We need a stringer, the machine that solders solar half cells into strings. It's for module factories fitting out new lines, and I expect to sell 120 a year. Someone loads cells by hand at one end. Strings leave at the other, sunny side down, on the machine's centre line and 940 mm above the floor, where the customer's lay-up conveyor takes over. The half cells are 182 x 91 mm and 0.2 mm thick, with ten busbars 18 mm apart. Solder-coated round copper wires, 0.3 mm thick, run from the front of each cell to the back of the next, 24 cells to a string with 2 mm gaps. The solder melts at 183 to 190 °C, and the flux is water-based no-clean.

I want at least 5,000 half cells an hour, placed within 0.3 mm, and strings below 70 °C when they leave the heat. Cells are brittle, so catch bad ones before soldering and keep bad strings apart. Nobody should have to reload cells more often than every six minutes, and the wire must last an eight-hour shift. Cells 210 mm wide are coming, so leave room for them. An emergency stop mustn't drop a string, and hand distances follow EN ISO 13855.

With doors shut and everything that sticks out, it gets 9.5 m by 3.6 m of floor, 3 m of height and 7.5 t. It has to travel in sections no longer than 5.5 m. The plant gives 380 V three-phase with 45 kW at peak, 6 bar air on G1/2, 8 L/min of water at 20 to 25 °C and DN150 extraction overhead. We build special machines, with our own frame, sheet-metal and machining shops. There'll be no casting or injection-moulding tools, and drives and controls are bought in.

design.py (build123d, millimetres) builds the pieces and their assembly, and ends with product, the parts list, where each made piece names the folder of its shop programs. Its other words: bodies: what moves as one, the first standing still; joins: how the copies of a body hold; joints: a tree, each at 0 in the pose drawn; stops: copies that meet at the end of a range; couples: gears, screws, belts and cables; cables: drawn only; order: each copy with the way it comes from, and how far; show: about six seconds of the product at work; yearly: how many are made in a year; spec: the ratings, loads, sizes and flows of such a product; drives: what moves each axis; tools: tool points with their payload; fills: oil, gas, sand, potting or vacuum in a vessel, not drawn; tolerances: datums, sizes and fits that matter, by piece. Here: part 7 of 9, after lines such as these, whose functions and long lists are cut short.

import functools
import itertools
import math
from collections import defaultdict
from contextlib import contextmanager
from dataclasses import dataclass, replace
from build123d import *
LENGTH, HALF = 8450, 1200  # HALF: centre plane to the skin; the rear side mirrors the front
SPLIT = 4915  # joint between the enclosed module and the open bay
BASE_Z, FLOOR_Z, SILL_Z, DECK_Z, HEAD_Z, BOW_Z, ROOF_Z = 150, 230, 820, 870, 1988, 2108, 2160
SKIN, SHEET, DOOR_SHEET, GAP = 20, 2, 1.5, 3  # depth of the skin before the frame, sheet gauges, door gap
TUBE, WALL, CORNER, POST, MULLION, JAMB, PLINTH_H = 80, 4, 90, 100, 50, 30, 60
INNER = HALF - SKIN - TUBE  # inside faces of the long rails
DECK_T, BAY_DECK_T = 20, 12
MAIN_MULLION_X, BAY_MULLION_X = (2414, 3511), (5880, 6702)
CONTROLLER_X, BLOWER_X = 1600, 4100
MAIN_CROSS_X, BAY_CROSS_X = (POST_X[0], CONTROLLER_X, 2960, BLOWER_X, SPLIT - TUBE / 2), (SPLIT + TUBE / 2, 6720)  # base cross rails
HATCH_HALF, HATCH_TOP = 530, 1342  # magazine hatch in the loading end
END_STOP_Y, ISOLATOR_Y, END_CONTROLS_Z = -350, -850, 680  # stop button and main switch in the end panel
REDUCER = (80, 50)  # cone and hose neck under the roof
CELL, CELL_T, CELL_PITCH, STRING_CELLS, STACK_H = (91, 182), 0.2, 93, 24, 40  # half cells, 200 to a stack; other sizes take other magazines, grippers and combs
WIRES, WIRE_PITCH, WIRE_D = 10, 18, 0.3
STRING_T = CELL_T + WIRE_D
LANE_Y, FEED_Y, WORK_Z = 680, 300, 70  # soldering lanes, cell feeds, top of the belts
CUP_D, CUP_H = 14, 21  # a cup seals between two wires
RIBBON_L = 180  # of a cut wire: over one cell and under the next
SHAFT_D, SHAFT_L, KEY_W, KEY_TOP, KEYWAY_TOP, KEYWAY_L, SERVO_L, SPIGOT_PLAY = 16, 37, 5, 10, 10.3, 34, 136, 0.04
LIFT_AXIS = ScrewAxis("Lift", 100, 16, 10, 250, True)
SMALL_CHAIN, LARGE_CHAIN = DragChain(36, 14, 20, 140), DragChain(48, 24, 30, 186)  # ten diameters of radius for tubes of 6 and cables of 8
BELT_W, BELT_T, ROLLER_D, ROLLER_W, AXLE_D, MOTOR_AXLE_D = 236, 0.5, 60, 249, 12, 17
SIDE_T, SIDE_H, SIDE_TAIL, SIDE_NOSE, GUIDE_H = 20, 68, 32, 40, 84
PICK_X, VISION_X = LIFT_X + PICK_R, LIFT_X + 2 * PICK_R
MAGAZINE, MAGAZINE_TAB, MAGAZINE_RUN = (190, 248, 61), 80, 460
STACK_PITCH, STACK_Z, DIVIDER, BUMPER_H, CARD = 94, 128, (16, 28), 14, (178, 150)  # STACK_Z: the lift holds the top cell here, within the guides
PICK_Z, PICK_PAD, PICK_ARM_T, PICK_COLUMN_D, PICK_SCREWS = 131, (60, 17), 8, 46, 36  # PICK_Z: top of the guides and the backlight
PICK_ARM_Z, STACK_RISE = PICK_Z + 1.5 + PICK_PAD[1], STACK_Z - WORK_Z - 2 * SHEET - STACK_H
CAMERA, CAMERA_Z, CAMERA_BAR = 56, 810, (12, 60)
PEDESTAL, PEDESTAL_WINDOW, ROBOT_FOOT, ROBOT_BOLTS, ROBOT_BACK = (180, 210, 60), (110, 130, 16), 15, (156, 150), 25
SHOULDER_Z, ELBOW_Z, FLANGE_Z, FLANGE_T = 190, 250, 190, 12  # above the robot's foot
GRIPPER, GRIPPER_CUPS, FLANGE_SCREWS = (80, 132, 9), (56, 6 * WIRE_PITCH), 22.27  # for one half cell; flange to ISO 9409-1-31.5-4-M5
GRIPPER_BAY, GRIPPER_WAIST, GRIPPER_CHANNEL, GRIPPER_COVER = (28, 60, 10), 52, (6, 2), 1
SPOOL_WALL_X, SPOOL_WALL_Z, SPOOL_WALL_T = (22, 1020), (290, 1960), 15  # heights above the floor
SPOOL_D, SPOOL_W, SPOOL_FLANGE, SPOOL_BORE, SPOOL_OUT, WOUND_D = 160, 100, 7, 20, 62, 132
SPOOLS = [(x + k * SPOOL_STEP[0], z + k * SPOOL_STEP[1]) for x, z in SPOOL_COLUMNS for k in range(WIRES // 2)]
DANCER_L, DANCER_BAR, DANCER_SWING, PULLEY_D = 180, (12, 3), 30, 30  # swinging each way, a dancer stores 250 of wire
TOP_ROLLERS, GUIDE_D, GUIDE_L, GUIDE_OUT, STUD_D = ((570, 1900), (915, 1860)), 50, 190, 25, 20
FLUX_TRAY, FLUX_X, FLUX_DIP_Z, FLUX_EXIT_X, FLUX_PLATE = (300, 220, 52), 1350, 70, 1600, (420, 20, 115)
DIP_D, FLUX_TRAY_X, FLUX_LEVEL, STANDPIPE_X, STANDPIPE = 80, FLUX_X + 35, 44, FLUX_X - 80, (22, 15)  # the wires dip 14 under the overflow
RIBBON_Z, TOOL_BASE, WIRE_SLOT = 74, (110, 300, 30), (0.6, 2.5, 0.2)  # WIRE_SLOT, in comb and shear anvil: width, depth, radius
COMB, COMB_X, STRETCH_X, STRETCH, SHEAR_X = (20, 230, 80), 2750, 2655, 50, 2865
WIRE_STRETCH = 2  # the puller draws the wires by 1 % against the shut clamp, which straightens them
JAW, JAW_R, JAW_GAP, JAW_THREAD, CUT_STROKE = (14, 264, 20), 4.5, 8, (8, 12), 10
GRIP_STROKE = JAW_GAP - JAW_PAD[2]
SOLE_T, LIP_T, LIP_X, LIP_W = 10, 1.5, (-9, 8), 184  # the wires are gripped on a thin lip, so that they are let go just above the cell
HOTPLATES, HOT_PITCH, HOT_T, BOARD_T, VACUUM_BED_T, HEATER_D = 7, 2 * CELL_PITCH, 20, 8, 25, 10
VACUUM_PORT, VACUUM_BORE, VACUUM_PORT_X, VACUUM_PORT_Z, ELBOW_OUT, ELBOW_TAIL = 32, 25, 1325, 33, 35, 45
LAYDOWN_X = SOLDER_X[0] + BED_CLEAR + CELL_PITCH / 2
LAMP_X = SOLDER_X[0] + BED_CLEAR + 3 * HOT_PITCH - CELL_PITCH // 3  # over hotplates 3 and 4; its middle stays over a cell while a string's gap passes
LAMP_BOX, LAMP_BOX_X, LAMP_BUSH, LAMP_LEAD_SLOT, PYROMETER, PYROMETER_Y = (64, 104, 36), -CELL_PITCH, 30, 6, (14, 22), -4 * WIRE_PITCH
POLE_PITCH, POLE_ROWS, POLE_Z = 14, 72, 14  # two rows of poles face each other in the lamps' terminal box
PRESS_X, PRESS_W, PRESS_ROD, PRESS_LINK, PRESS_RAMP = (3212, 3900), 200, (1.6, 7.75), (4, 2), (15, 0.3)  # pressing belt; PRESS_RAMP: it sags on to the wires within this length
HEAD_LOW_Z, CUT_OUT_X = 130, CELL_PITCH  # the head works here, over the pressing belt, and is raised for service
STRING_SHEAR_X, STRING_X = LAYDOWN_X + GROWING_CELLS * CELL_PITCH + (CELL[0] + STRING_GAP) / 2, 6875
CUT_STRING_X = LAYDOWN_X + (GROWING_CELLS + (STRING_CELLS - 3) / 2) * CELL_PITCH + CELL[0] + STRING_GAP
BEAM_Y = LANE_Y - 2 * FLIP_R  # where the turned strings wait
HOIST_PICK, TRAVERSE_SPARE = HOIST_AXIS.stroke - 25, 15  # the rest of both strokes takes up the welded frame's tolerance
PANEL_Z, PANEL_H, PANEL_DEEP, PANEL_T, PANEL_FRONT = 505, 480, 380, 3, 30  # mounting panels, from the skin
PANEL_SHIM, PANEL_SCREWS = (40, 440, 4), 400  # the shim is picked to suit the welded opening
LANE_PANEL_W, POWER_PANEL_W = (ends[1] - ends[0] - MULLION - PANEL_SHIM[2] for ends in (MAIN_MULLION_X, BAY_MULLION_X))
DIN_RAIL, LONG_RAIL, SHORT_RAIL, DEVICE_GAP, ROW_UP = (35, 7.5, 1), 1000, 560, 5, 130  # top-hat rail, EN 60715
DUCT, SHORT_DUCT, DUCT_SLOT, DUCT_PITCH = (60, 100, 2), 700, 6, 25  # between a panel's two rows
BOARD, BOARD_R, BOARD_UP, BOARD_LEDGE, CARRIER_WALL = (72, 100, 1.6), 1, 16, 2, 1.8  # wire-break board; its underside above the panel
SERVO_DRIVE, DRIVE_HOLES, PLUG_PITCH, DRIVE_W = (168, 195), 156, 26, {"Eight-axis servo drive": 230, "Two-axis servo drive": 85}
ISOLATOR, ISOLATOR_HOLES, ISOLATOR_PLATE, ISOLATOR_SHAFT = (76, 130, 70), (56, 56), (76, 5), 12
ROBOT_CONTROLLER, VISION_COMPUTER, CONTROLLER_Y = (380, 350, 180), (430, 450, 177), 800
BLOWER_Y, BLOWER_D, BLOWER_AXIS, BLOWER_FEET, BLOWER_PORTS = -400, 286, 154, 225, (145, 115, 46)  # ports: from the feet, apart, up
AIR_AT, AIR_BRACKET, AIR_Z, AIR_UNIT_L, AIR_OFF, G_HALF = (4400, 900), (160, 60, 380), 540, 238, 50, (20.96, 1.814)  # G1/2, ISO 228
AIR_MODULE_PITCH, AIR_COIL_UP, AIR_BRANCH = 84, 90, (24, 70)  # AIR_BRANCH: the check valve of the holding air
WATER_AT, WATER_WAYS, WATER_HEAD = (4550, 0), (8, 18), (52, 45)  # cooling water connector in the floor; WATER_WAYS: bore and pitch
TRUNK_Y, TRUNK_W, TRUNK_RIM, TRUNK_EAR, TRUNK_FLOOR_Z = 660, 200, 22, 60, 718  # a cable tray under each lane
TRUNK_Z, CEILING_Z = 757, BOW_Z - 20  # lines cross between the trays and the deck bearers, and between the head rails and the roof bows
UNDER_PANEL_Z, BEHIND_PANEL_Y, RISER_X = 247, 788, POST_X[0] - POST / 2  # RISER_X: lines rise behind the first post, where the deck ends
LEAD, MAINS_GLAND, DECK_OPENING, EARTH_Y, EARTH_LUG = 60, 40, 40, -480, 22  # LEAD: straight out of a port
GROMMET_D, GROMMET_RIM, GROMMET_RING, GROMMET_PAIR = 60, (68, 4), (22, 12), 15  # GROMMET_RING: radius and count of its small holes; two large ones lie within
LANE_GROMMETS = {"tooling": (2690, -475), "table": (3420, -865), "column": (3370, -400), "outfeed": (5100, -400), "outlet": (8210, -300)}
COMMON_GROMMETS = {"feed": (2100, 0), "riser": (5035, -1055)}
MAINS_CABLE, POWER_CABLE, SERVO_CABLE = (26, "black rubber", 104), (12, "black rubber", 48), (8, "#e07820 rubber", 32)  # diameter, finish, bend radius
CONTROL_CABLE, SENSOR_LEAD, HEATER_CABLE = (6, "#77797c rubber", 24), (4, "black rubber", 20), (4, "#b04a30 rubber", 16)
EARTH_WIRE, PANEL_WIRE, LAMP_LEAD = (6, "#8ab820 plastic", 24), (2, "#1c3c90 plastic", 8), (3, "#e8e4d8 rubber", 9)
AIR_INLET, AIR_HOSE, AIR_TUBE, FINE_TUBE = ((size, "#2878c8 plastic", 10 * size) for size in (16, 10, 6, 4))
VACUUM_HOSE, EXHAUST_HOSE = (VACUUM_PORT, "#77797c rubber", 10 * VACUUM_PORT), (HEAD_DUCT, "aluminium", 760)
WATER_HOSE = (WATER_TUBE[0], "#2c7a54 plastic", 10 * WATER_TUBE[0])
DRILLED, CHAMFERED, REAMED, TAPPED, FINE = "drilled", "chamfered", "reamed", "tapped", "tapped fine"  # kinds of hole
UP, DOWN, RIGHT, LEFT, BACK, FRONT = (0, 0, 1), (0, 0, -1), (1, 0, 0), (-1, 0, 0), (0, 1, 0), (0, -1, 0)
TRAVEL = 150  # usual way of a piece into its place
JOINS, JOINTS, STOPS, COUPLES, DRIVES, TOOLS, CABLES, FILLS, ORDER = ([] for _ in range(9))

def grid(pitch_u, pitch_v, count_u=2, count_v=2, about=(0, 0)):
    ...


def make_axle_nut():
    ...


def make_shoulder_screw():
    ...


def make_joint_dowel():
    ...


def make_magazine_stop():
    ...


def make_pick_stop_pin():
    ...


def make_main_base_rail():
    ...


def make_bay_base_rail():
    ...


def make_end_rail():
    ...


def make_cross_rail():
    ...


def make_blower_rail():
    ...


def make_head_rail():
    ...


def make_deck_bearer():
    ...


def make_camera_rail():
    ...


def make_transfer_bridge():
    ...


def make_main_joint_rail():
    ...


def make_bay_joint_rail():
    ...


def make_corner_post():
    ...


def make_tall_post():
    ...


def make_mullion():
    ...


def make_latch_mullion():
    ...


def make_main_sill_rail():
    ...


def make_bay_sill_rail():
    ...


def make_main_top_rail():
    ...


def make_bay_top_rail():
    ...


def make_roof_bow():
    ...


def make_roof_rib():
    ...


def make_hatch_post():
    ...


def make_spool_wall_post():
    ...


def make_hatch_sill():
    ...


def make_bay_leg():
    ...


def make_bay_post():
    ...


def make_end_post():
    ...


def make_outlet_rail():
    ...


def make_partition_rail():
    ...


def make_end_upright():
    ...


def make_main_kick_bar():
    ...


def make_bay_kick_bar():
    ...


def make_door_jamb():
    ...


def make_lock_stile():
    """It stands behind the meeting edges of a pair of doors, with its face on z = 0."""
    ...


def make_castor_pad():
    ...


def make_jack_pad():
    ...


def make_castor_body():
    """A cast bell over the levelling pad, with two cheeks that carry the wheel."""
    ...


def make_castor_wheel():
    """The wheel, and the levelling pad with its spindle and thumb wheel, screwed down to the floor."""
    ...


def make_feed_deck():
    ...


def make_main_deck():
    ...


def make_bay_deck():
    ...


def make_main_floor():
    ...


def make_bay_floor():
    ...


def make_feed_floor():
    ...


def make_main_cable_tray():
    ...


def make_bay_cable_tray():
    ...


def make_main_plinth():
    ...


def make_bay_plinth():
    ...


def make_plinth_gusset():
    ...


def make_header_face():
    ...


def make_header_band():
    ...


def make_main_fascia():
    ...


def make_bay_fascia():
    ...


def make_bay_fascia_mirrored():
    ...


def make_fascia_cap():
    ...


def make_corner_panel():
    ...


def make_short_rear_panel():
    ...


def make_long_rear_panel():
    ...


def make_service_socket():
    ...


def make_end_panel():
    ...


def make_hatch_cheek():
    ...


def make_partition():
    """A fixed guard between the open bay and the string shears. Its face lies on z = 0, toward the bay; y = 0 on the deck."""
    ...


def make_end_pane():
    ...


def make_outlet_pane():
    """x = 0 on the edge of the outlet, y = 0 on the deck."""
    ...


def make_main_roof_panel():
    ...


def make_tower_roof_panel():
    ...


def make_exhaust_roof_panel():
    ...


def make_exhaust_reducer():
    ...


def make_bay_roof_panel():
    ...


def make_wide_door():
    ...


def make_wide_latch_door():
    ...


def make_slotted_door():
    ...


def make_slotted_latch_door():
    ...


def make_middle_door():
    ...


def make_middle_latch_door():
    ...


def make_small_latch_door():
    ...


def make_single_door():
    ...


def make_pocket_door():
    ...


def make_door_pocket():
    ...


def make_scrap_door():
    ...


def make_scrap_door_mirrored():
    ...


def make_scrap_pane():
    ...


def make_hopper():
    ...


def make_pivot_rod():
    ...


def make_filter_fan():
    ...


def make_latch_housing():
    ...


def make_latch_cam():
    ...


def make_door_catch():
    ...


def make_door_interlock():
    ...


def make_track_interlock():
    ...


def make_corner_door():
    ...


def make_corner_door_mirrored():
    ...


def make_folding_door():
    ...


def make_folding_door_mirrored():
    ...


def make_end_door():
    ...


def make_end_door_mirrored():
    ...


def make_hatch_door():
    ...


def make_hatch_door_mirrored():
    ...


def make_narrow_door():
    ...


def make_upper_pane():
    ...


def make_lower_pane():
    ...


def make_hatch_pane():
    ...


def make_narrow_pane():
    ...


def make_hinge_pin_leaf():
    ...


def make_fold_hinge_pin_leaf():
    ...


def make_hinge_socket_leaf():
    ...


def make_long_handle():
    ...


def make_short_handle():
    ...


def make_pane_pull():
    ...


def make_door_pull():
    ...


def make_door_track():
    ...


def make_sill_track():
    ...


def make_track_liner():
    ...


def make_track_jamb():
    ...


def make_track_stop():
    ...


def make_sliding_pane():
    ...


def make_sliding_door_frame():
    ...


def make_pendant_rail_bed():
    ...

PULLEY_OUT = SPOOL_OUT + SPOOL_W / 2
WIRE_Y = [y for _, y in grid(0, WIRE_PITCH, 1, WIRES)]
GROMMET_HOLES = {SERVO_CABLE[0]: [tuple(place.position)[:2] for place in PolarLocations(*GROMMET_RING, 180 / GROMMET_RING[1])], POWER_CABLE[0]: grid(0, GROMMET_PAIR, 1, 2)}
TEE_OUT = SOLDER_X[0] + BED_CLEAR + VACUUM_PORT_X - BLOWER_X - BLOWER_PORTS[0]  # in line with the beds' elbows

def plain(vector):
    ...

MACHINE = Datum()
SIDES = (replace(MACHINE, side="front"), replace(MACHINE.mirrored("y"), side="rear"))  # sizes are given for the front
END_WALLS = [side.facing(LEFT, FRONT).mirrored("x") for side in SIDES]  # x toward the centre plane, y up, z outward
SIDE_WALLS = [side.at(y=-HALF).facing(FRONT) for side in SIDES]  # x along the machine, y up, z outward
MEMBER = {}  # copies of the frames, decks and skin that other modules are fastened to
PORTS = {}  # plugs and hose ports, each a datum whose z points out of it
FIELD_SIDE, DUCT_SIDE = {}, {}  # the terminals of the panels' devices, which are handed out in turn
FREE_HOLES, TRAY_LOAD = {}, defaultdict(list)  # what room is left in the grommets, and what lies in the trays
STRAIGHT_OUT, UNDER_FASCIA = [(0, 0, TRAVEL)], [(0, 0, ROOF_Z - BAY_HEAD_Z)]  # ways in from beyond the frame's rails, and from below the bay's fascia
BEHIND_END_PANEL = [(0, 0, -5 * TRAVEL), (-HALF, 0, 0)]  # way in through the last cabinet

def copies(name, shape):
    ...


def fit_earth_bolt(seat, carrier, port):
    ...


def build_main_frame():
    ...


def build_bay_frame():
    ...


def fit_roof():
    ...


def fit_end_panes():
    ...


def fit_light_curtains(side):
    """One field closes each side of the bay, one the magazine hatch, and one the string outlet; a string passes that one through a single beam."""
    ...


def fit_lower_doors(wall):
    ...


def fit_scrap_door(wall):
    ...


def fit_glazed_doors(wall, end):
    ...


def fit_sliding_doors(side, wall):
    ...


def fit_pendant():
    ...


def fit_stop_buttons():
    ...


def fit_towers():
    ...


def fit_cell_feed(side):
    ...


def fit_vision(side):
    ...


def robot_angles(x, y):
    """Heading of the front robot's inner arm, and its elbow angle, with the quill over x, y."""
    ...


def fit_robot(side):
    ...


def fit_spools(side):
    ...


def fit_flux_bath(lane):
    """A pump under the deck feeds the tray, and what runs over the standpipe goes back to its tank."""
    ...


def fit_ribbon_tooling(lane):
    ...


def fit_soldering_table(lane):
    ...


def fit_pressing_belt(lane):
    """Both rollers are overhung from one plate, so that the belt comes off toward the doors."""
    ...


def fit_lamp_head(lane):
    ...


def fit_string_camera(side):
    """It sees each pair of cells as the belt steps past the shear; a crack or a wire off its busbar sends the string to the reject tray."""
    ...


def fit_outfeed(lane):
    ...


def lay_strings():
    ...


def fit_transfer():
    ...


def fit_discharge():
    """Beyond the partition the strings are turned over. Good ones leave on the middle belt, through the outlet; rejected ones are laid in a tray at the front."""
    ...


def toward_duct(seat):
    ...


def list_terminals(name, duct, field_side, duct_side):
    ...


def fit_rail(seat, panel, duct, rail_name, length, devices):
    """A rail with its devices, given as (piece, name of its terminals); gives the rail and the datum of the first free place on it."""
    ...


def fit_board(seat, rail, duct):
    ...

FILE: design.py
def fit_servo_drive(seat, panel, duct, name, port):
    seat.screws(5, 10, grid(0, DRIVE_HOLES, 1, 2), 4, [seat.put(name)], panel, "ISO7380")
    plugs, inward = [seat.at(x, 44, SERVO_DRIVE[1] + 8) for x, _ in grid(PLUG_PITCH, 0, DRIVE_W[name] // PLUG_PITCH, 1)], toward_duct(seat)
    list_terminals(port, duct, plugs, [seat.at(x, inward * (SERVO_DRIVE[0] / 2 - 13), 76).facing((0, inward, 0)) for x, _ in grid(18, 0, 4, 1)])


@contextmanager
def mounted_panel(wall, name, duct_name, mullion_x):
    """A panel that is fitted out on the bench, slid in between two mullions and screwed to them."""
    face = wall.at((sum(mullion_x) + PANEL_SHIM[2]) / 2, PANEL_Z, -PANEL_DEEP)
    with face.bench(name.lower(), UP, PANEL_DEEP + TRAVEL):
        panel = face.put(name)
        yield face, panel, face.put(duct_name, glue=panel)
    for x, way in zip(mullion_x, (RIGHT, LEFT)):
        wing = wall.at(x + way[0] * MULLION / 2, PANEL_Z, -POST / 2).facing(way)
        shims = [wing.put("Panel shim", BACK)] if way == RIGHT else []
        wing.screws(6, 16 if shims else 10, grid(PANEL_SCREWS, 0, 2, 1), PANEL_T + PANEL_SHIM[2] * len(shims), [panel, *shims], MEMBER[wall.side, "mullion", x], "ISO7380")


def fit_lane_electrics(side, wall):
    with mounted_panel(wall, "Lane panel", "Long wiring duct", MAIN_MULLION_X) as (face, panel, duct):
        names = ("Valve island", "Remote station", "Terminal row", "Circuit breaker", "Circuit breaker", "Lamp controller", "Hotplate controller")
        ports = ("valves", "station", "terminals", "drive breaker", "heat breaker", "lamp controller", "hotplate controller")
        rail, free = fit_rail(face.at(y=-ROW_UP), panel, duct, "Long top-hat rail", LONG_RAIL, zip(names, map(side.named, ports)))
        fit_board(free.at(BOARD[0] / 2 + CARRIER_WALL), rail, duct)
        fit_servo_drive(face.at(y=ROW_UP), panel, duct, "Eight-axis servo drive", side.named("drive"))
    shelf = side.at(CONTROLLER_X, -CONTROLLER_Y, FLOOR_Z + SHEET)
    shelf.put("Robot controller", [(-POST, 0, 0), (0, -HALF, 0)], rests=MEMBER["floor"])
    plugs = [shelf.at(ROBOT_CONTROLLER[0] / 2, -40 * k, ROBOT_CONTROLLER[2] / 2).facing(RIGHT) for k in range(4)]
    FIELD_SIDE[side.named("robot controller")] = iter(plugs)


def fit_supplies():
    with mounted_panel(SIDE_WALLS[0], "Power panel", "Short wiring duct", BAY_MULLION_X) as (face, panel, duct):
        switchgear = [("Contactor", "first contactor"), ("Contactor", "second contactor")]
        switchgear += [("Circuit breaker", f"{name} breaker") for name in ("front lane", "rear lane", "blower", "supply")] + [("Terminal row", "power terminals")]
        controls = [("Control supply", "24 V"), ("Roller supply", "48 V"), ("Controller", "controller"), ("Safety relay", "safety relay"), ("Curtain relay", "curtain relay"),
                    ("Terminal row", "control terminals")]
        for y, devices in ((ROW_UP, switchgear), (-ROW_UP, controls)):
            fit_rail(face.at((POWER_PANEL_W - SHORT_RAIL) / 2 - 30, y), panel, duct, "Short top-hat rail", SHORT_RAIL, devices)
        fit_servo_drive(face.at(100 - POWER_PANEL_W / 2, -ROW_UP), panel, duct, "Two-axis servo drive", "transfer drive")
        fit_earth_bolt(face.at(100 - POWER_PANEL_W / 2, PANEL_H / 2 - 25), panel, "panel earth")
    seat = MACHINE.at(LENGTH - DOOR_SHEET, ISOLATOR_Y, END_CONTROLS_Z).facing(RIGHT)
    isolator = seat.put("Main isolator", BEHIND_END_PANEL)
    seat.hole(MEMBER["end panel"], ISOLATOR_SHAFT + 2, DOOR_SHEET, 0)
    seat.screws(5, 16, grid(*ISOLATOR_HOLES)[::3], DOOR_SHEET + ISOLATOR_PLATE[1], [seat.at(z=DOOR_SHEET).put("Isolator handle"), MEMBER["end panel"]], isolator, "ISO7380")
    PORTS["isolator"] = seat.at(0, -ISOLATOR[1] / 2, -ISOLATOR[2] / 2).facing(FRONT), seat.at(0, ISOLATOR[1] / 4, -ISOLATOR[2]).facing(DOWN)
    inlet = PORTS["mains"] = MACHINE.at(LENGTH - 1.5 * TUBE, ISOLATOR_Y, FLOOR_Z + SHEET)
    inlet.hole(MEMBER["bay floor"], MAINS_GLAND + 0.5, 0, -SHEET)
    inlet.put("Mains gland", [*STRAIGHT_OUT, (-5 * TRAVEL, 0, 0), (0, -HALF, 0)])
    inlet.at(z=-SHEET).put("Gland nut", DOWN)
    floor = MACHINE.at(z=FLOOR_Z + SHEET)
    floor.at(CONTROLLER_X).put("Vision computer", LEFT, rests=MEMBER["floor"])
    FIELD_SIDE["vision computer"] = (floor.at(CONTROLLER_X - VISION_COMPUTER[0] / 2, y, VISION_COMPUTER[2] / 2).facing(LEFT) for _, y in grid(0, 40, 1, 8))
    feet = floor.at(BLOWER_X, BLOWER_Y)
    blower = feet.put("Vacuum blower", [(-2 * TRAVEL, 0, 0), (0, -HALF, 0)])
    for spot in grid(0, BLOWER_FEET, 1, 2):
        feet.at(z=-SHEET).screws(8, 16, [spot], 6 + SHEET, [blower, MEMBER["floor"]], MEMBER["crosses"][MAIN_CROSS_X.index(BLOWER_X)])
    intake = feet.at(BLOWER_PORTS[0], BLOWER_PORTS[1] / 2, BLOWER_PORTS[2]).facing(RIGHT)
    intake.put("Blower tee", travel=LEAD, press=blower)
    PORTS["blower tee"] = intake.at(z=TEE_OUT)
    PORTS["blower motor"] = feet.at(80, 0, BLOWER_D)
    bracket = floor.at(*AIR_AT).swung(180).put("Air unit bracket", FRONT, weld=MEMBER["floor"])
    seat = MACHINE.at(*AIR_AT, AIR_Z).facing(BACK, LEFT)
    seat.screws(6, 12, grid(AIR_MODULE_PITCH, 80)[::3], 6, [seat.put("Air service unit")], bracket, "ISO7380")
    PORTS["dump valve"] = seat.at(AIR_MODULE_PITCH, AIR_COIL_UP, AIR_OFF).facing(BACK)
    PORTS["air"], PORTS["air inlet"] = (seat.at(way[0] * AIR_UNIT_L / 2, 0, AIR_OFF).facing(way, UP) for way in (RIGHT, LEFT))
    PORTS["air elbow"] = PORTS["air inlet"].at(z=AIR_INLET[2] + 10)
    way_in = level(PORTS["air elbow"], FLOOR_Z + SHEET)
    way_in.hole(MEMBER["floor"], DECK_OPENING, 0, -SHEET)
    way_in.put("Hose bush", snap=MEMBER["floor"])
    PORTS["holding air"] = seat.at(AIR_MODULE_PITCH / 2, AIR_BRANCH[1], AIR_OFF).facing(BACK, UP)
    water = floor.at(*WATER_AT)
    water.hole(MEMBER["floor"], DECK_OPENING, 0, -SHEET)
    water.put("Water connector", [*STRAIGHT_OUT, (0, -HALF, 0)], snap=MEMBER["floor"])
    PORTS["water"] = water.at(z=WATER_HEAD[1])


# ---- Layout: ribbons, cables and hoses ----
def line(kind, corners):
    """A cable or hose through the datums, its corners bent at its radius where there is room."""
    diameter, finish, radius = kind
    corners = [here for here, before in zip(corners, [None, *corners]) if before is None or (here.point() - before.point()).length > 0.1]
    legs = [b.point() - a.point() for a, b in zip(corners, corners[1:])]
    cuts = [0, *[max(1, radius * math.tan(math.radians(before.get_angle(after)) / 2)) for before, after in zip(legs, legs[1:])], 0]
    room = [min(1, 0.98 * leg.length / max(1, near + far)) for leg, near, far in zip(legs, cuts, cuts[1:])]
    stations = [(corners[0].body, corners[0].point(), legs[0])]
    for k, (corner, before, after) in enumerate(zip(corners[1:], legs, legs[1:])):
        cut = cuts[k + 1] * min(room[k:k + 2])
        stations += [(corner.body, corner.point() - before.normalized() * cut, before), (corner.body, corner.point() + after.normalized() * cut, after)]
    stations.append((corners[-1].body, corners[-1].point(), legs[-1]))
    CABLES.append({"d": diameter, "finish": finish, "through": [[body, plain(point), plain(way.normalized())] for body, point, way in stations]})


def level(datum, z):
    return MACHINE.at(*datum.origin[:2], z)


def terminal(name):
    return next(FIELD_SIDE[name])


def lead_out(port, lead=LEAD):
    """The first corners of a line; from a panel's lower row it passes under the panel, to rise behind it."""
    x, y, z = port.origin
    if port.way(UP).Z < -0.5 and z < PANEL_Z:
        return [port, level(port, UNDER_PANEL_Z), MACHINE.at(x, math.copysign(BEHIND_PANEL_Y, y), UNDER_PANEL_Z)]
    return [port] if port.way(UP).Z > 0.5 and z < TRUNK_Z else [port, port.at(z=lead)]


def bridge(kind, source, load):
    """A line between two devices of one panel, through its duct; a finger is broken out where it enters."""
    ends = [next(DUCT_SIDE[name]) for name in (source, load)]
    for port, duct in ends:
        port.at(z=abs(port.origin[2] - PANEL_Z)).facing(DOWN).hole(duct, 2 * kind[0], DUCT[0] / 2, DUCT[0] / 4)
    (near, _), (far, _) = ends
    line(kind, [near, level(near, PANEL_Z), level(far, PANEL_Z), far])


def daisy_chain(kind, drops):
    """A line looped from each device to the next; a drop is the corners that lead away from one."""
    for near, far in zip(drops, drops[1:]):
        line(kind, near + far[::-1])


def to_ceiling(port):
    return [port, port.at(z=LEAD), level(port.at(z=LEAD), CEILING_Z)]


def open_deck(place, diameter):
    """A chamfered hole through the deck under the datum; gives that deck."""
    x, y, _ = place.origin
    deck, thickness = (MEMBER["deck"], DECK_T) if x < SPLIT else (MEMBER["bay deck"], BAY_DECK_T)
    MACHINE.at(round(x), round(y), DECK_Z).hole(deck, diameter, 0, -thickness, CHAMFERED)
    return deck


def fit_grommets(datum, places):
    for name, spot in places.items():
        seat = datum.at(*spot, DECK_Z)
        seat.put("Deck grommet", travel=2 * DECK_T, press=open_deck(seat, GROMMET_D))
        for diameter, spots in GROMMET_HOLES.items():
            FREE_HOLES[datum.named(name), diameter] = [seat.at(*spot) for spot in spots]


def from_grommet(name, kind, goal):
    """The corners from the grommet's nearest free hole toward a goal; a long low run lies on the deck."""
    diameter, _, radius = kind
    free = FREE_HOLES[name, min(size for size in GROMMET_HOLES if size >= diameter)]
    hole = min(free, key=lambda hole: (hole.point() - goal.point()).length)
    free.remove(hole)
    run, corners = level(goal, DECK_Z).point() - hole.point(), [hole.at(z=GROMMET_RIM[1]), level(hole, max(goal.origin[2], DECK_Z + SIDE_T + radius))]
    if run.length > 6 * LEAD and goal.origin[2] < DECK_Z + 2 * LEAD:
        lying, ramp = level(hole, DECK_Z + diameter / 2), run.normalized() * 2 * LEAD
        corners += [lying.at(*ramp), lying.at(*(run - ramp))]
    return corners


def past_deck(top):
    """The corners of a line that passes under the first bearer, and rises beyond the deck's end."""
    foot = level(top, TRUNK_Z)
    return [foot.at(TRAVEL), foot, top]


def along_tray(diameter, start, end):
    """The corners from one place on the crossing level to another, in the first free slot of the tray on the second one's side."""
    (near, _, _), (far, far_y, _) = start.origin, end.origin
    if abs(far - near) < 4 * LEAD:
        return [start, end]
    side, ramp, slot = SIDES[far_y > 0], math.copysign(1.5 * LEAD, far - near), 0
    for low, high, span in sorted(TRAY_LOAD[side]):
        if min(span) < max(near, far) and min(near, far) < max(span) and slot + diameter > low:
            slot = max(slot, high)
    TRAY_LOAD[side].append((slot, slot + diameter, (near, far)))
    layer, across = divmod(slot + diameter / 2, TRUNK_W - LEAD)
    y, z = TRUNK_W / 2 - LEAD / 2 - TRUNK_Y - across, TRUNK_FLOOR_Z + DOOR_SHEET + diameter / 2 + layer * SERVO_CABLE[0]
    return [start, side.at(near, y, TRUNK_Z), side.at(near + ramp, y, z), side.at(far - ramp, y, z), side.at(far, y, TRUNK_Z), end]


def connect(kind, source, load, over=(), lead=LEAD, via=None, rise=0):
    """A line from a port under the deck, along a tray to its load; via: the grommet that it rises through; over: its further corners; rise: room for a wide bend."""
    below, above = lead_out(source), [*over, *lead_out(load, lead)[::-1]]
    if via:
        above = from_grommet(via, kind, above[0]) + above
    line(kind, [*below, *along_tray(kind[0], level(below[-1], TRUNK_Z), level(above[0], TRUNK_Z + rise)), *above])


def through_chain(body, offset):
    return [corner.at(y=offset) for corner in PORTS[body, "chain"]]

def thread_ribbon(side, wheels):
    """A wire over wheels given as (body, x, y, z, radius); it passes under those whose radius is positive."""
    headings = [math.atan2(b[3] - a[3], b[1] - a[1]) - math.asin((b[4] - a[4]) / math.hypot(b[1] - a[1], b[3] - a[3])) for a, b in zip(wheels, wheels[1:])]
    stations = []
    for (body, x, y, z, radius), arriving, leaving in zip(wheels, headings[:1] + headings, headings + headings[-1:]):
        steps = math.ceil(abs(leaving - arriving) / math.radians(30))
        for heading in (arriving + (leaving - arriving) * k / max(steps, 1) for k in range(steps + 1)):
            along, up = math.cos(heading), math.sin(heading)
            stations.append([body, plain(side.point(x + radius * up, y, z - radius * along)), plain((along, 0, up))])
    CABLES.append({"d": WIRE_D, "finish": "zinc steel", "through": stations})


def lay_ribbons(side):
    wall_y, roller = -HATCH_HALF - TUBE - SPOOL_WALL_T, GUIDE_D / 2 + WIRE_D
    grooves = WIRE_Y[:WIRES // 2] + WIRE_Y[WIRES // 2:][::-1]  # the shorter a wire's rise, the nearer its groove lies to the plane of the dancers' pulleys
    for k, ((x, z), across) in enumerate(zip(SPOOLS, grooves)):
        top_y, lane_y = wall_y - GUIDE_OUT - GUIDE_L / 2 + across, across - LANE_Y
        thread_ribbon(side, [
            ("frame", x, wall_y - PULLEY_OUT, z, -(WOUND_D + WIRE_D) / 2),
            (side.named(f"dancer {k + 1}"), x + DANCER_L, wall_y - PULLEY_OUT, z, (PULLEY_D + WIRE_D) / 2),
            *[("frame", u, top_y, v, -roller) for u, v in TOP_ROLLERS[2 * k // WIRES:]],
            ("frame", FLUX_X, lane_y, DECK_Z + FLUX_DIP_Z, DIP_D / 2 + WIRE_D),
            ("frame", FLUX_EXIT_X, lane_y, DECK_Z + RIBBON_Z - GUIDE_D / 2, -roller),
            ("frame", SHEAR_X, lane_y, DECK_Z + RIBBON_Z + WIRE_D, 0)])


def lane_ports(side):
    """Look-ups for one lane: a port by its name, and the next free terminal of a device."""
    return lambda name: PORTS[side.named(name)], lambda name: terminal(side.named(name))


def lay_lane_power(side):
    port, free = lane_ports(side)
    connect(POWER_CABLE, free("lane breaker"), free("heat breaker"))
    connect(EARTH_WIRE, PORTS["main earth"][0], free("terminals"))
    connect(CONTROL_CABLE, terminal("control terminals"), free("terminals"))
    for load in ("drive", "station", "robot controller"):  # safe stops of both zones
        connect(CONTROL_CABLE, terminal("curtain relay"), free(load))
    for load in ("station", "robot controller"):
        connect(CONTROL_CABLE, terminal("controller"), free(load))
    connect(CONTROL_CABLE, free("drive breaker"), free("robot controller"))
    connect(POWER_CABLE, free("robot controller"), port("robot"), via=side.named("column"))
    feeds = {"heat breaker": ("drive breaker", "hotplate controller", "lamp controller"), "drive breaker": ("drive",),
             "terminals": ("valves", "station", "board supply", "drive"), "board outputs": ("station",)}
    field_bus = ("station", "valves", "drive", "lamp controller", "hotplate controller")
    for source, load in [(source, load) for source, loads in feeds.items() for load in loads] + list(zip(field_bus, field_bus[1:])):
        bridge(CONTROL_CABLE, side.named(source), side.named(load))
    for k in range(HOTPLATES):
        lead = port(f"heater {k + 1}")
        connect(HEATER_CABLE, free("hotplate controller"), lead, lead=36 + abs(lead.origin[0] - LANE_GROMMETS["table"][0]) // 30, via=side.named("table"))
    for axis in ("stack lift", "pick arm"):
        connect(SERVO_CABLE, free("drive"), port(axis))
    connect(SERVO_CABLE, free("drive"), port("ribbon puller"), lead=LEAD / 2, via=side.named("table"))
    connect(SERVO_CABLE, free("drive"), port("lamp head"), via=side.named("column"))
    x, y, z = port("soldering belt").origin
    round_motor = [side.at(x + step, SERVO_L - abs(y), z) for step in (2 * LEAD, -LEAD)]
    connect(SERVO_CABLE, free("drive"), port("soldering belt"), round_motor, via=side.named("outfeed"))
    connect(SERVO_CABLE, free("drive"), port("flip beam"), lead=LEAD / 2, via=side.named("outfeed"))
    plug = port("pressing belt")
    connect(SERVO_CABLE, free("drive"), plug, lead=plug.origin[0] - LANE_GROMMETS["column"][0], via=side.named("column"))
    for name, grommet in (("feed belt", "feed"), ("outfeed belt", side.named("outlet")), ("flux pump", None)):
        connect(CONTROL_CABLE, free("station"), port(name), via=grommet)
    connect(POWER_CABLE, free("lamp controller"), port("lamps"), lead=TRAVEL, via=side.named("column"))  # all arch over to the lamp head from beside its column
    near, far = port("head earth")
    connect(EARTH_WIRE, free("terminals"), near, [level(near.at(z=SIDE_T), near.origin[2] + TRAVEL).on(near)], SIDE_T, side.named("column"))
    pole = port("lamps").at(y=POLE_ROWS / 2)
    line(EARTH_WIRE, [far, far.at(z=SIDE_T), *[level(end, far.origin[2] + POST).on(far) for end in (far.at(z=SIDE_T), pole)], pole])
    connect(POWER_CABLE, free("hotplate controller"), port("dryer"), via=side.named("tooling"))
    for name, aside in (("pyrometer", (LAMP_BOX_X + SIDE_T, 0)), ("exhaust flow switch", (LAMP_BOX_X, 0)), ("thermal cut-out", (-CUT_OUT_X, POST))):  # round the exhaust hose
        connect(SENSOR_LEAD, free("lamp controller"), port(name), [port(name).at(*aside, TRAVEL)], TRAVEL, side.named("column"))


def lay_lane_air(side):
    port, free = lane_ports(side)
    connect(AIR_HOSE, PORTS["air"].at(side.hand * 5), free("valves"), rise=TRUNK_RIM)
    connect(AIR_HOSE, PORTS["holding air"].at(side.hand * 5), free("valves"), rise=TRUNK_RIM)
    open_deck(port("dryer air").at(z=AIR_TUBE[2]), 2 * AIR_TUBE[0])
    connect(AIR_TUBE, free("valves"), port("dryer air"), lead=AIR_TUBE[2])
    trio = ((AIR_TUBE, "valves"), (AIR_TUBE, "valves"), (SENSOR_LEAD, "station"))  # a cylinder's two tubes, and the lead of its reed switches
    for name, grommet in (("ribbon shear", "tooling"), ("step die", "tooling"), ("stretch clamp", "tooling"), ("stretch slide", "tooling"), ("string shear", "outfeed")):
        for (kind, source), mouth in zip(trio, port(name)):
            connect(kind, free(source), mouth, lead=LEAD if grommet == "outfeed" else SIDE_T, via=side.named(grommet))
    for (kind, source), mouth, offset in zip(trio, port("ribbon gripper"), (-8, 7.7, 13)):
        start, *chain = through_chain(side.named("ribbon puller"), offset)
        connect(kind, free(source), mouth, [start.at(LEAD - offset), *chain, level(chain[-1], mouth.origin[2]).on(mouth)], via=side.named("table"))
    mouth, hub, pads = port("pick hub")
    opening = side.at(PICK_X + 70, -FEED_Y, mouth.origin[2])
    open_deck(opening, DECK_OPENING // 2)
    for socket, (u, v) in zip(pads, grid(4.2, 4.2)):  # they wind half a turn round the column, and rise inside it
        inside = level(hub.at(u, -v), mouth.origin[2] + v).on(hub)
        way = [opening.at(u, v, v), opening.at(u, v - 70, v), mouth.at(u, v, 50), mouth.at(u, v, -8), inside, hub.at(u, -v, PICK_ARM_T + LEAD)]
        connect(FINE_TUBE, free("valves"), socket, way)
    connect(AIR_TUBE, free("valves"), port("robot").at(-30), via=side.named("column"))
    connect(AIR_TUBE, free("valves"), port("air knife").at(-20), via="feed")
    connect(AIR_TUBE, free("valves"), port("flip vacuum"), port("flip axis"), via=side.named("outlet"))
    tail, elbow = PORTS["blower tee"].at(-side.hand * ELBOW_TAIL), port("vacuum bed")
    open_deck(elbow, DECK_OPENING)
    line(VACUUM_HOSE, [tail, level(elbow, tail.origin[2]), elbow])
    line(EXHAUST_HOSE, [port("exhaust"), side.at(LAMP_X, -LANE_Y, ROOF_Z - sum(REDUCER))])


def lay_lane_sensors(side):
    port, free = lane_ports(side)
    guards = sorted(port("guards"), key=lambda guard: (guard.origin[0], abs(guard.origin[1])))
    daisy_chain(CONTROL_CABLE, [to_ceiling(guard) for guard in guards])
    connect(CONTROL_CABLE, terminal("safety relay"), guards[-1], [level(guards[-1].at(z=TRAVEL), CEILING_Z - LEAD)], TRAVEL, "riser")
    dancers = [port(f"dancer {k + 1}") for k in (*range(WIRES // 2), *reversed(range(WIRES // 2, WIRES)))]
    daisy_chain(CONTROL_CABLE, [lead_out(dancer) for dancer in dancers])
    past_post = level(dancers[-1].at(z=POST + SIDE_T), TRUNK_Z)
    for source, aside in (("board inputs", 0), ("terminals", CONTROL_CABLE[0])):
        connect(CONTROL_CABLE, free(source), dancers[-1].at(aside), [past_post.at(2 * TRAVEL, 0, -aside), past_post.at(aside, 0, -aside)], POST + SIDE_T)
    fans = sorted(port("fans"), key=lambda drop: drop[0].origin[0])
    daisy_chain(SENSOR_LEAD, fans)
    connect(SENSOR_LEAD, free("terminals"), fans[0][0], fans[0][:0:-1], 0)
    connect(SENSOR_LEAD, free("station"), port("air knife").at(20), via="feed")
    connect(SENSOR_LEAD, free("station"), port("photocell"), via="feed")
    camera = side.at(VISION_X, -FEED_Y, DECK_Z + CAMERA_Z + CAMERA / 2)
    corner = side.at(RISER_X, SIDE_T / 2 - INNER, HEAD_Z - MULLION)
    connect(CONTROL_CABLE, terminal("vision computer"), camera, [*past_deck(corner), corner.at(VISION_X - corner.origin[0])], corner.origin[2] - camera.origin[2])
    connect(CONTROL_CABLE, terminal("vision computer"), port("backlight"), via="feed")
    plug, lead = port("string camera"), LEAD - side.hand * CONTROL_CABLE[0]  # both run forward over the partition rail
    connect(CONTROL_CABLE, terminal("vision computer"), plug, [MACHINE.at(plug.origin[0], SIDE_T - INNER, plug.origin[2] + lead)], lead, "riser")


def lay_common_lines():
    gland, (supply, outgoing), incoming = PORTS["mains"], PORTS["isolator"], terminal("power terminals")
    line(MAINS_CABLE, [level(gland, BASE_Z), gland.at(z=2 * LEAD), supply.at(z=LEAD), supply])
    over_panel = TRUNK_Z + WALL
    line(MAINS_CABLE, [outgoing, outgoing.at(z=2 * TRAVEL), level(outgoing.at(z=4 * TRAVEL), over_panel), level(incoming, over_panel), incoming])
    connect(EARTH_WIRE, terminal("power terminals"), PORTS["panel earth"][1], lead=LEAD / 2)
    connect(EARTH_WIRE, PORTS["bay earth"][1], PORTS["panel earth"][0], lead=LEAD / 2)
    line(EARTH_WIRE, [PORTS["bay earth"][0], PORTS["main earth"][1]])
    for source, loads in (("power terminals", ["first contactor"]), ("first contactor", ["second contactor"]), ("second contactor", ["front lane breaker", "rear lane breaker"])):
        for load in loads:
            bridge(POWER_CABLE, source, load)
    feeds = {"power terminals": ("supply breaker",), "second contactor": ("blower breaker",), "blower breaker": ("transfer drive", "48 V"), "supply breaker": ("24 V",),
             "24 V": ("control terminals", "controller", "safety relay", "transfer drive"), "48 V": ("control terminals",),
             "safety relay": ("first contactor", "second contactor", "controller", "control terminals", "curtain relay"), "curtain relay": ("controller", "transfer drive"),
             "controller": ("transfer drive",)}
    for source, loads in feeds.items():
        for load in loads:
            bridge(CONTROL_CABLE, source, load)
    for source in ("supply breaker", "controller"):
        connect(CONTROL_CABLE, terminal(source), terminal("vision computer"))
    connect(CONTROL_CABLE, terminal("supply breaker"), PORTS["socket"], lead=2 * LEAD)
    connect(CONTROL_CABLE, terminal("blower breaker"), PORTS["blower motor"])
    connect(CONTROL_CABLE, terminal("safety relay"), PORTS["dump valve"])
    connect(CONTROL_CABLE, terminal("rear station"), PORTS["middle outfeed belt"], via="rear outlet")
    curtains = PORTS["front curtains"] + PORTS["rear curtains"][::-1]
    daisy_chain(CONTROL_CABLE, [to_ceiling(curtain) for curtain in curtains])
    daisy_chain(CONTROL_CABLE, [to_ceiling(curtain) for curtain in PORTS["hatch curtains"]])
    for first in (curtains[0], PORTS["hatch curtains"][0]):
        connect(CONTROL_CABLE, terminal("curtain relay"), first, to_ceiling(first)[-1:], via="riser")
    drops = [lead_out(guard) for guard in PORTS["scrap guards"]]
    daisy_chain(CONTROL_CABLE, drops)
    under = level(drops[0][-1], TRUNK_Z)
    connect(CONTROL_CABLE, terminal("safety relay"), drops[0][0], [under.at(RISER_X), under.at(2 * LEAD)])
    line(AIR_INLET, [level(PORTS["air elbow"], BASE_Z), PORTS["air elbow"], PORTS["air inlet"]])


def lay_water_lines():
    """Cooling water runs from the connector through the front plate, across to the rear one, and back."""
    def under_trays(tail):
        corner = tail.at(z=WATER_HOSE[2] + WATER_HOSE[0])
        open_deck(corner.at(z=-WATER_HOSE[0] / 2), 3 * WATER_HOSE[0])
        return [tail, corner, level(corner, TRUNK_FLOOR_Z - SIDE_T)]

    drops = [[under_trays(tail) for tail in PORTS[side.named("water")]] for side in SIDES]
    for (drop, _), spot in zip(drops, grid(0, WATER_WAYS[1], 1, 2)):
        socket = PORTS["water"].at(*spot)
        line(WATER_HOSE, [*drop, level(socket, drop[-1].origin[2]), socket])
    daisy_chain(WATER_HOSE, [drop for _, drop in drops])
    connect(SENSOR_LEAD, terminal("front station"), PORTS["water"].at(WATER_WAYS[1]))


def lay_transfer_lines():
    """The lift's cable and the vacuum tube go through the traverse's chain; the tube goes on down inside the column, and up the lift's chain."""
    plug = PORTS["transfer traverse"]
    riser_x, riser_y = COMMON_GROMMETS["riser"]
    connect(SERVO_CABLE, terminal("transfer drive"), plug, [MACHINE.at(riser_x, *plug.origin[1:])], via="riser")

    def to_carriage(offset):
        chain = through_chain("transfer traverse", offset)
        return [MACHINE.at(chain[0].origin[0], riser_y, CEILING_Z - SIDE_T - offset), *chain]

    connect(SERVO_CABLE, terminal("transfer drive"), PORTS["transfer lift"], to_carriage(-12), via="riser")
    way, hoist, top, fitting = to_carriage(12), through_chain("transfer lift", 10), PORTS["transfer column"], PORTS["transfer vacuum"]
    hoist = [hoist[0].at(2 * AIR_TUBE[0]), *hoist[1:-1], hoist[-1].at(-SMALL_CHAIN.pitch)]
    way += [MACHINE.at(top.origin[0], *way[-1].origin[1:]).on(top), level(top, way[-1].origin[2]).on(top), level(top, hoist[0].origin[2]).on(top), *hoist]
    aside = MACHINE.at(fitting.origin[0], *hoist[-1].origin[1:]).on(fitting)
    connect(AIR_TUBE, terminal("front valves"), fitting, [*way, aside, level(aside, fitting.origin[2] + LEAD).on(fitting)], via="riser")


# ---- The machine, in its order of assembly ----
LANES = [side.at(0, -LANE_Y, DECK_Z) for side in SIDES]  # +y points to the centre plane
build_main_frame()
build_bay_frame()
fit_grommets(MACHINE, COMMON_GROMMETS)
for side, lane in zip(SIDES, LANES):
    fit_grommets(side, LANE_GROMMETS)
    fit_soldering_table(lane)
    fit_pressing_belt(lane)
    fit_ribbon_tooling(lane)
    fit_flux_bath(lane)
    fit_spools(side)
    fit_vision(side)
    fit_cell_feed(side)
    fit_robot(side)
    fit_lamp_head(lane)
    fit_string_camera(side)
    fit_outfeed(lane)
fit_discharge()
fit_transfer()
lay_strings()
fit_supplies()
fit_stop_buttons()
for side, wall in zip(SIDES, SIDE_WALLS):
    fit_lane_electrics(side, wall)
for side, wall, end in zip(SIDES, SIDE_WALLS, END_WALLS):
    fit_lower_doors(wall)
    fit_scrap_door(end)
    fit_glazed_doors(wall, end)
    fit_sliding_doors(side, wall)
    fit_light_curtains(side)
fit_roof()
fit_end_panes()
fit_pendant()
fit_towers()
lay_common_lines()
lay_water_lines()
lay_transfer_lines()
for side in SIDES:
    lay_lane_power(side)
    lay_lane_air(side)
    lay_lane_sensors(side)
    lay_ribbons(side)


# ---- The work cycle ----
def in_both_lanes(moves):
    return {side.named(name): value for side in SIDES for name, value in moves.items()}


def robot_over(x, y):
    shoulder, elbow = (round(there - here, 1) for there, here in zip(robot_angles(x, y), robot_angles(LAYDOWN_X, -LANE_Y)))
    return {"robot shoulder": shoulder, "robot elbow": elbow, "robot wrist": -shoulder - elbow}


def roll(length, diameter):
    return round(360 * length / (math.pi * diameter))


def pay_out(length):
    return {**{f"spool {k + 1}": -roll(length, WOUND_D) for k in range(WIRES)}, "dip roller": roll(length, DIP_D),
            **dict.fromkeys(("top roller 1", "top roller 2", "exit roller"), -roll(length, GUIDE_D))}


DANCERS = [f"dancer {k + 1}" for k in range(WIRES)]
INDEX = {"soldering belt": roll(CELL_PITCH, ROLLER_D), "pressing belt": roll(CELL_PITCH, ROLLER_D + PRESS_LINK[1]), "outfeed belt": roll(CELL_PITCH, ROLLER_D),
         "growing string": CELL_PITCH}
STACK_REACHED = WORK_Z + SHEET + LIFT_AXIS.stroke - PICK_Z
LIPS_Z = PEDESTAL[2] + FLANGE_Z - GRIPPER_COVER - GRIPPER[2] - CUP_H  # the robot's cups, with the quill up
WIRES_LAID = LAYDOWN_X + (CELL_PITCH + RIBBON_L) / 2 - SHEAR_X - STRETCH  # the puller has brought the step into the gap behind the last cell
RUN_OUT = STRING_X - CUT_STRING_X
CYCLE = (
    (0.9, {"feed belt": roll(MAGAZINE_RUN, ROLLER_D), "magazine": MAGAZINE_RUN, "stretch clamp": GRIP_STROKE, "lamp head": -LIFT_AXIS.stroke, **INDEX},
     {"transfer lift": STRING_T - HOIST_PICK, "front cut string": CELL_PITCH}),
    (0.7, {"stack lift": STACK_REACHED, "stretch slide": STRETCH, **pay_out(STRETCH)},
     {"front string shear": CUT_STROKE, "transfer traverse": -BEAM_Y, "rear turned string": BEAM_Y}),
    (0.3, {"stack lift": STACK_REACHED + STACK_RISE, "cell stack": STACK_RISE, "ribbon gripper": GRIP_STROKE}, {"front string shear": 0}),
    (0.2, {"ribbon puller": WIRE_STRETCH}, {}),  # clamp and gripper are both shut
    (0.2, {"stretch clamp": 0, "step die": JAW_GAP}, {}),
    (0.2, {"step die": 0}, {}),
    (0.9, {"pick arm": 180, "ribbon puller": RIBBON_L - STRETCH, "stretch slide": 0, **dict.fromkeys(DANCERS, DANCER_SWING / 2), **pay_out(RIBBON_L)},
     {"rear pick arm": 90, "transfer lift": 0, "front cut string": RUN_OUT, "front outfeed belt": roll(RUN_OUT, ROLLER_D)}),  # the rear arm lags, or the corners of both arms' cells would meet
    (0.4, {"stretch clamp": GRIP_STROKE, "ribbon shear": CUT_STROKE}, {"rear pick arm": 180}),
    (0.7, {"pick arm": 90, **robot_over(VISION_X + STACK_PITCH / 2, -FEED_Y), **dict.fromkeys(DANCERS, 0), "ribbon shear": 0}, {"transfer traverse": -2 * BEAM_Y}),
    (0.6, {"robot quill": PICK_Z + CELL_T - LIPS_Z, "ribbon puller": WIRES_LAID}, {}),
    (0.4, {"robot quill": 0}, {}),
    (1.1, robot_over(LAYDOWN_X, -LANE_Y), {"front flip beam": 180}),
    (0.4, {"robot quill": WORK_Z + STRING_T - LIPS_Z}, {}),  # the new cell pins the wires' tails before their heads are let go
    (0.4, {"robot quill": 0, "ribbon gripper": 0, "ribbon puller": WIRES_LAID + LIP_X[1] - LIP_X[0]}, {}),
    (0.5, {"ribbon puller": 0}, {"middle outfeed belt": 360}),
)

if __name__ == "__main__":
    assembly = Compound(children=[
        *copies("Axle nut", make_axle_nut()),  # Axle nut
        *copies("Shoulder screw", make_shoulder_screw()),  # Shoulder screw
        *copies("Joint dowel", make_joint_dowel()),  # Joint dowel
        *copies("Magazine stop", make_magazine_stop()),  # Magazine stop
        *copies("Pick stop pin", make_pick_stop_pin()),  # Pick stop pin
        *copies("Main base rail", make_main_base_rail()),  # Main base rail
        *copies("Bay base rail", make_bay_base_rail()),  # Bay base rail
        *copies("End rail", make_end_rail()),  # End rail
        *copies("Cross rail", make_cross_rail()),  # Cross rail
        *copies("Blower rail", make_blower_rail()),  # Blower rail
        *copies("Head rail", make_head_rail()),  # Head rail
        *copies("Deck bearer", make_deck_bearer()),  # Deck bearer
        *copies("Camera rail", make_camera_rail()),  # Camera rail
        *copies("Transfer bridge", make_transfer_bridge()),  # Transfer bridge
        *copies("Main joint rail", make_main_joint_rail()),  # Main joint rail
        *copies("Bay joint rail", make_bay_joint_rail()),  # Bay joint rail
        *copies("Corner post", make_corner_post()),  # Corner post
        *copies("Tall post", make_tall_post()),  # Tall post
        *copies("Mullion", make_mullion()),  # Mullion
        *copies("Latch mullion", make_latch_mullion()),  # Latch mullion
        *copies("Main sill rail", make_main_sill_rail()),  # Main sill rail
        *copies("Bay sill rail", make_bay_sill_rail()),  # Bay sill rail
        *copies("Main top rail", make_main_top_rail()),  # Main top rail
        *copies("Bay top rail", make_bay_top_rail()),  # Bay top rail
        *copies("Roof bow", make_roof_bow()),  # Roof bow
        *copies("Roof rib", make_roof_rib()),  # Roof rib
        *copies("Hatch post", make_hatch_post()),  # Hatch post
        *copies("Spool wall post", make_spool_wall_post()),  # Spool wall post
        *copies("Hatch sill", make_hatch_sill()),  # Hatch sill
        *copies("Bay leg", make_bay_leg()),  # Bay leg
        *copies("Bay post", make_bay_post()),  # Bay post
        *copies("End post", make_end_post()),  # End post
        *copies("Outlet rail", make_outlet_rail()),  # Outlet rail
        *copies("Partition rail", make_partition_rail()),  # Partition rail
        *copies("End upright", make_end_upright()),  # End upright
        *copies("Main kick bar", make_main_kick_bar()),  # Main kick bar
        *copies("Bay kick bar", make_bay_kick_bar()),  # Bay kick bar
        *copies("Door jamb", make_door_jamb()),  # Door jamb
        *copies("Lock stile", make_lock_stile()),  # Lock stile
        *copies("Castor pad", make_castor_pad()),  # Castor pad
        *copies("Jack pad", make_jack_pad()),  # Jack pad
        *copies("Castor body", make_castor_body()),  # Castor body
        *copies("Castor wheel", make_castor_wheel()),  # Castor wheel
        *copies("Feed deck", make_feed_deck()),  # Feed deck
        *copies("Main deck", make_main_deck()),  # Main deck
        *copies("Bay deck", make_bay_deck()),  # Bay deck
        *copies("Main floor", make_main_floor()),  # Main floor
        *copies("Bay floor", make_bay_floor()),  # Bay floor
        *copies("Feed floor", make_feed_floor()),  # Feed floor
        *copies("Main cable tray", make_main_cable_tray()),  # Main cable tray
        *copies("Bay cable tray", make_bay_cable_tray()),  # Bay cable tray
        *copies("Main plinth", make_main_plinth()),  # Main plinth
        *copies("Bay plinth", make_bay_plinth()),  # Bay plinth
        *copies("Plinth gusset", make_plinth_gusset()),  # Plinth gusset
        *copies("Header face", make_header_face()),  # Header face
        *copies("Header band", make_header_band()),  # Header band
        *copies("Main fascia", make_main_fascia()),  # Main fascia
        *copies("Bay fascia", make_bay_fascia()),  # Bay fascia
        *copies("Bay fascia mirrored", make_bay_fascia_mirrored()),  # Bay fascia mirrored
        *copies("Fascia cap", make_fascia_cap()),  # Fascia cap
        *copies("Corner panel", make_corner_panel()),  # Corner panel
        *copies("Short rear panel", make_short_rear_panel()),  # Short rear panel
        *copies("Long rear panel", make_long_rear_panel()),  # Long rear panel
        *copies("Service socket", make_service_socket()),  # Service socket
        *copies("End panel", make_end_panel()),  # End panel
        *copies("Hatch cheek", make_hatch_cheek()),  # Hatch cheek
        *copies("Partition", make_partition()),  # Partition
        *copies("End pane", make_end_pane()),  # End pane
        *copies("Outlet pane", make_outlet_pane()),  # Outlet pane
        *copies("Main roof panel", make_main_roof_panel()),  # Main roof panel
        *copies("Tower roof panel", make_tower_roof_panel()),  # Tower roof panel
        *copies("Exhaust roof panel", make_exhaust_roof_panel()),  # Exhaust roof panel
        *copies("Exhaust reducer", make_exhaust_reducer()),  # Exhaust reducer
        *copies("Bay roof panel", make_bay_roof_panel()),  # Bay roof panel
        *copies("Wide door", make_wide_door()),  # Wide door
        *copies("Wide latch door", make_wide_latch_door()),  # Wide latch door
        *copies("Slotted door", make_slotted_door()),  # Slotted door
        *copies("Slotted latch door", make_slotted_latch_door()),  # Slotted latch door
        *copies("Middle door", make_middle_door()),  # Middle door
        *copies("Middle latch door", make_middle_latch_door()),  # Middle latch door
        *copies("Small latch door", make_small_latch_door()),  # Small latch door
        *copies("Single door", make_single_door()),  # Single door
        *copies("Pocket door", make_pocket_door()),  # Pocket door
        *copies("Door pocket", make_door_pocket()),  # Door pocket
        *copies("Scrap door", make_scrap_door()),  # Scrap door
        *copies("Scrap door mirrored", make_scrap_door_mirrored()),  # Scrap door mirrored
        *copies("Scrap pane", make_scrap_pane()),  # Scrap pane
        *copies("Hopper", make_hopper()),  # Hopper
        *copies("Pivot rod", make_pivot_rod()),  # Pivot rod
        *copies("Filter fan", make_filter_fan()),  # Filter fan
        *copies("Latch housing", make_latch_housing()),  # Latch housing
        *copies("Latch cam", make_latch_cam()),  # Latch cam
        *copies("Door catch", make_door_catch()),  # Door catch
        *copies("Door interlock", make_door_interlock()),  # Door interlock
        *copies("Track interlock", make_track_interlock()),  # Track interlock
        *copies("Corner door", make_corner_door()),  # Corner door
        *copies("Corner door mirrored", make_corner_door_mirrored()),  # Corner door mirrored
        *copies("Folding door", make_folding_door()),  # Folding door
        *copies("Folding door mirrored", make_folding_door_mirrored()),  # Folding door mirrored
        *copies("End door", make_end_door()),  # End door
        *copies("End door mirrored", make_end_door_mirrored()),  # End door mirrored
        *copies("Hatch door", make_hatch_door()),  # Hatch door
        *copies("Hatch door mirrored", make_hatch_door_mirrored()),  # Hatch door mirrored
        *copies("Narrow door", make_narrow_door()),  # Narrow door
        *copies("Upper pane", make_upper_pane()),  # Upper pane
        *copies("Lower pane", make_lower_pane()),  # Lower pane
        *copies("Hatch pane", make_hatch_pane()),  # Hatch pane
        *copies("Narrow pane", make_narrow_pane()),  # Narrow pane
        *copies("Hinge pin leaf", make_hinge_pin_leaf()),  # Hinge pin leaf
        *copies("Fold hinge pin leaf", make_fold_hinge_pin_leaf()),  # Fold hinge pin leaf
        *copies("Hinge socket leaf", make_hinge_socket_leaf()),  # Hinge socket leaf
        *copies("Long handle", make_long_handle()),  # Long handle
        *copies("Short handle", make_short_handle()),  # Short handle
        *copies("Pane pull", make_pane_pull()),  # Pane pull
        *copies("Door pull", make_door_pull()),  # Door pull
        *copies("Door track", make_door_track()),  # Door track
        *copies("Sill track", make_sill_track()),  # Sill track
        *copies("Track liner", make_track_liner()),  # Track liner
        *copies("Track jamb", make_track_jamb()),  # Track jamb
        *copies("Track stop", make_track_stop()),  # Track stop
        *copies("Sliding pane", make_sliding_pane()),  # Sliding pane
        *copies("Sliding door frame", make_sliding_door_frame()),  # Sliding door frame
        *copies("Pendant rail bed", make_pendant_rail_bed()),  # Pendant rail bed
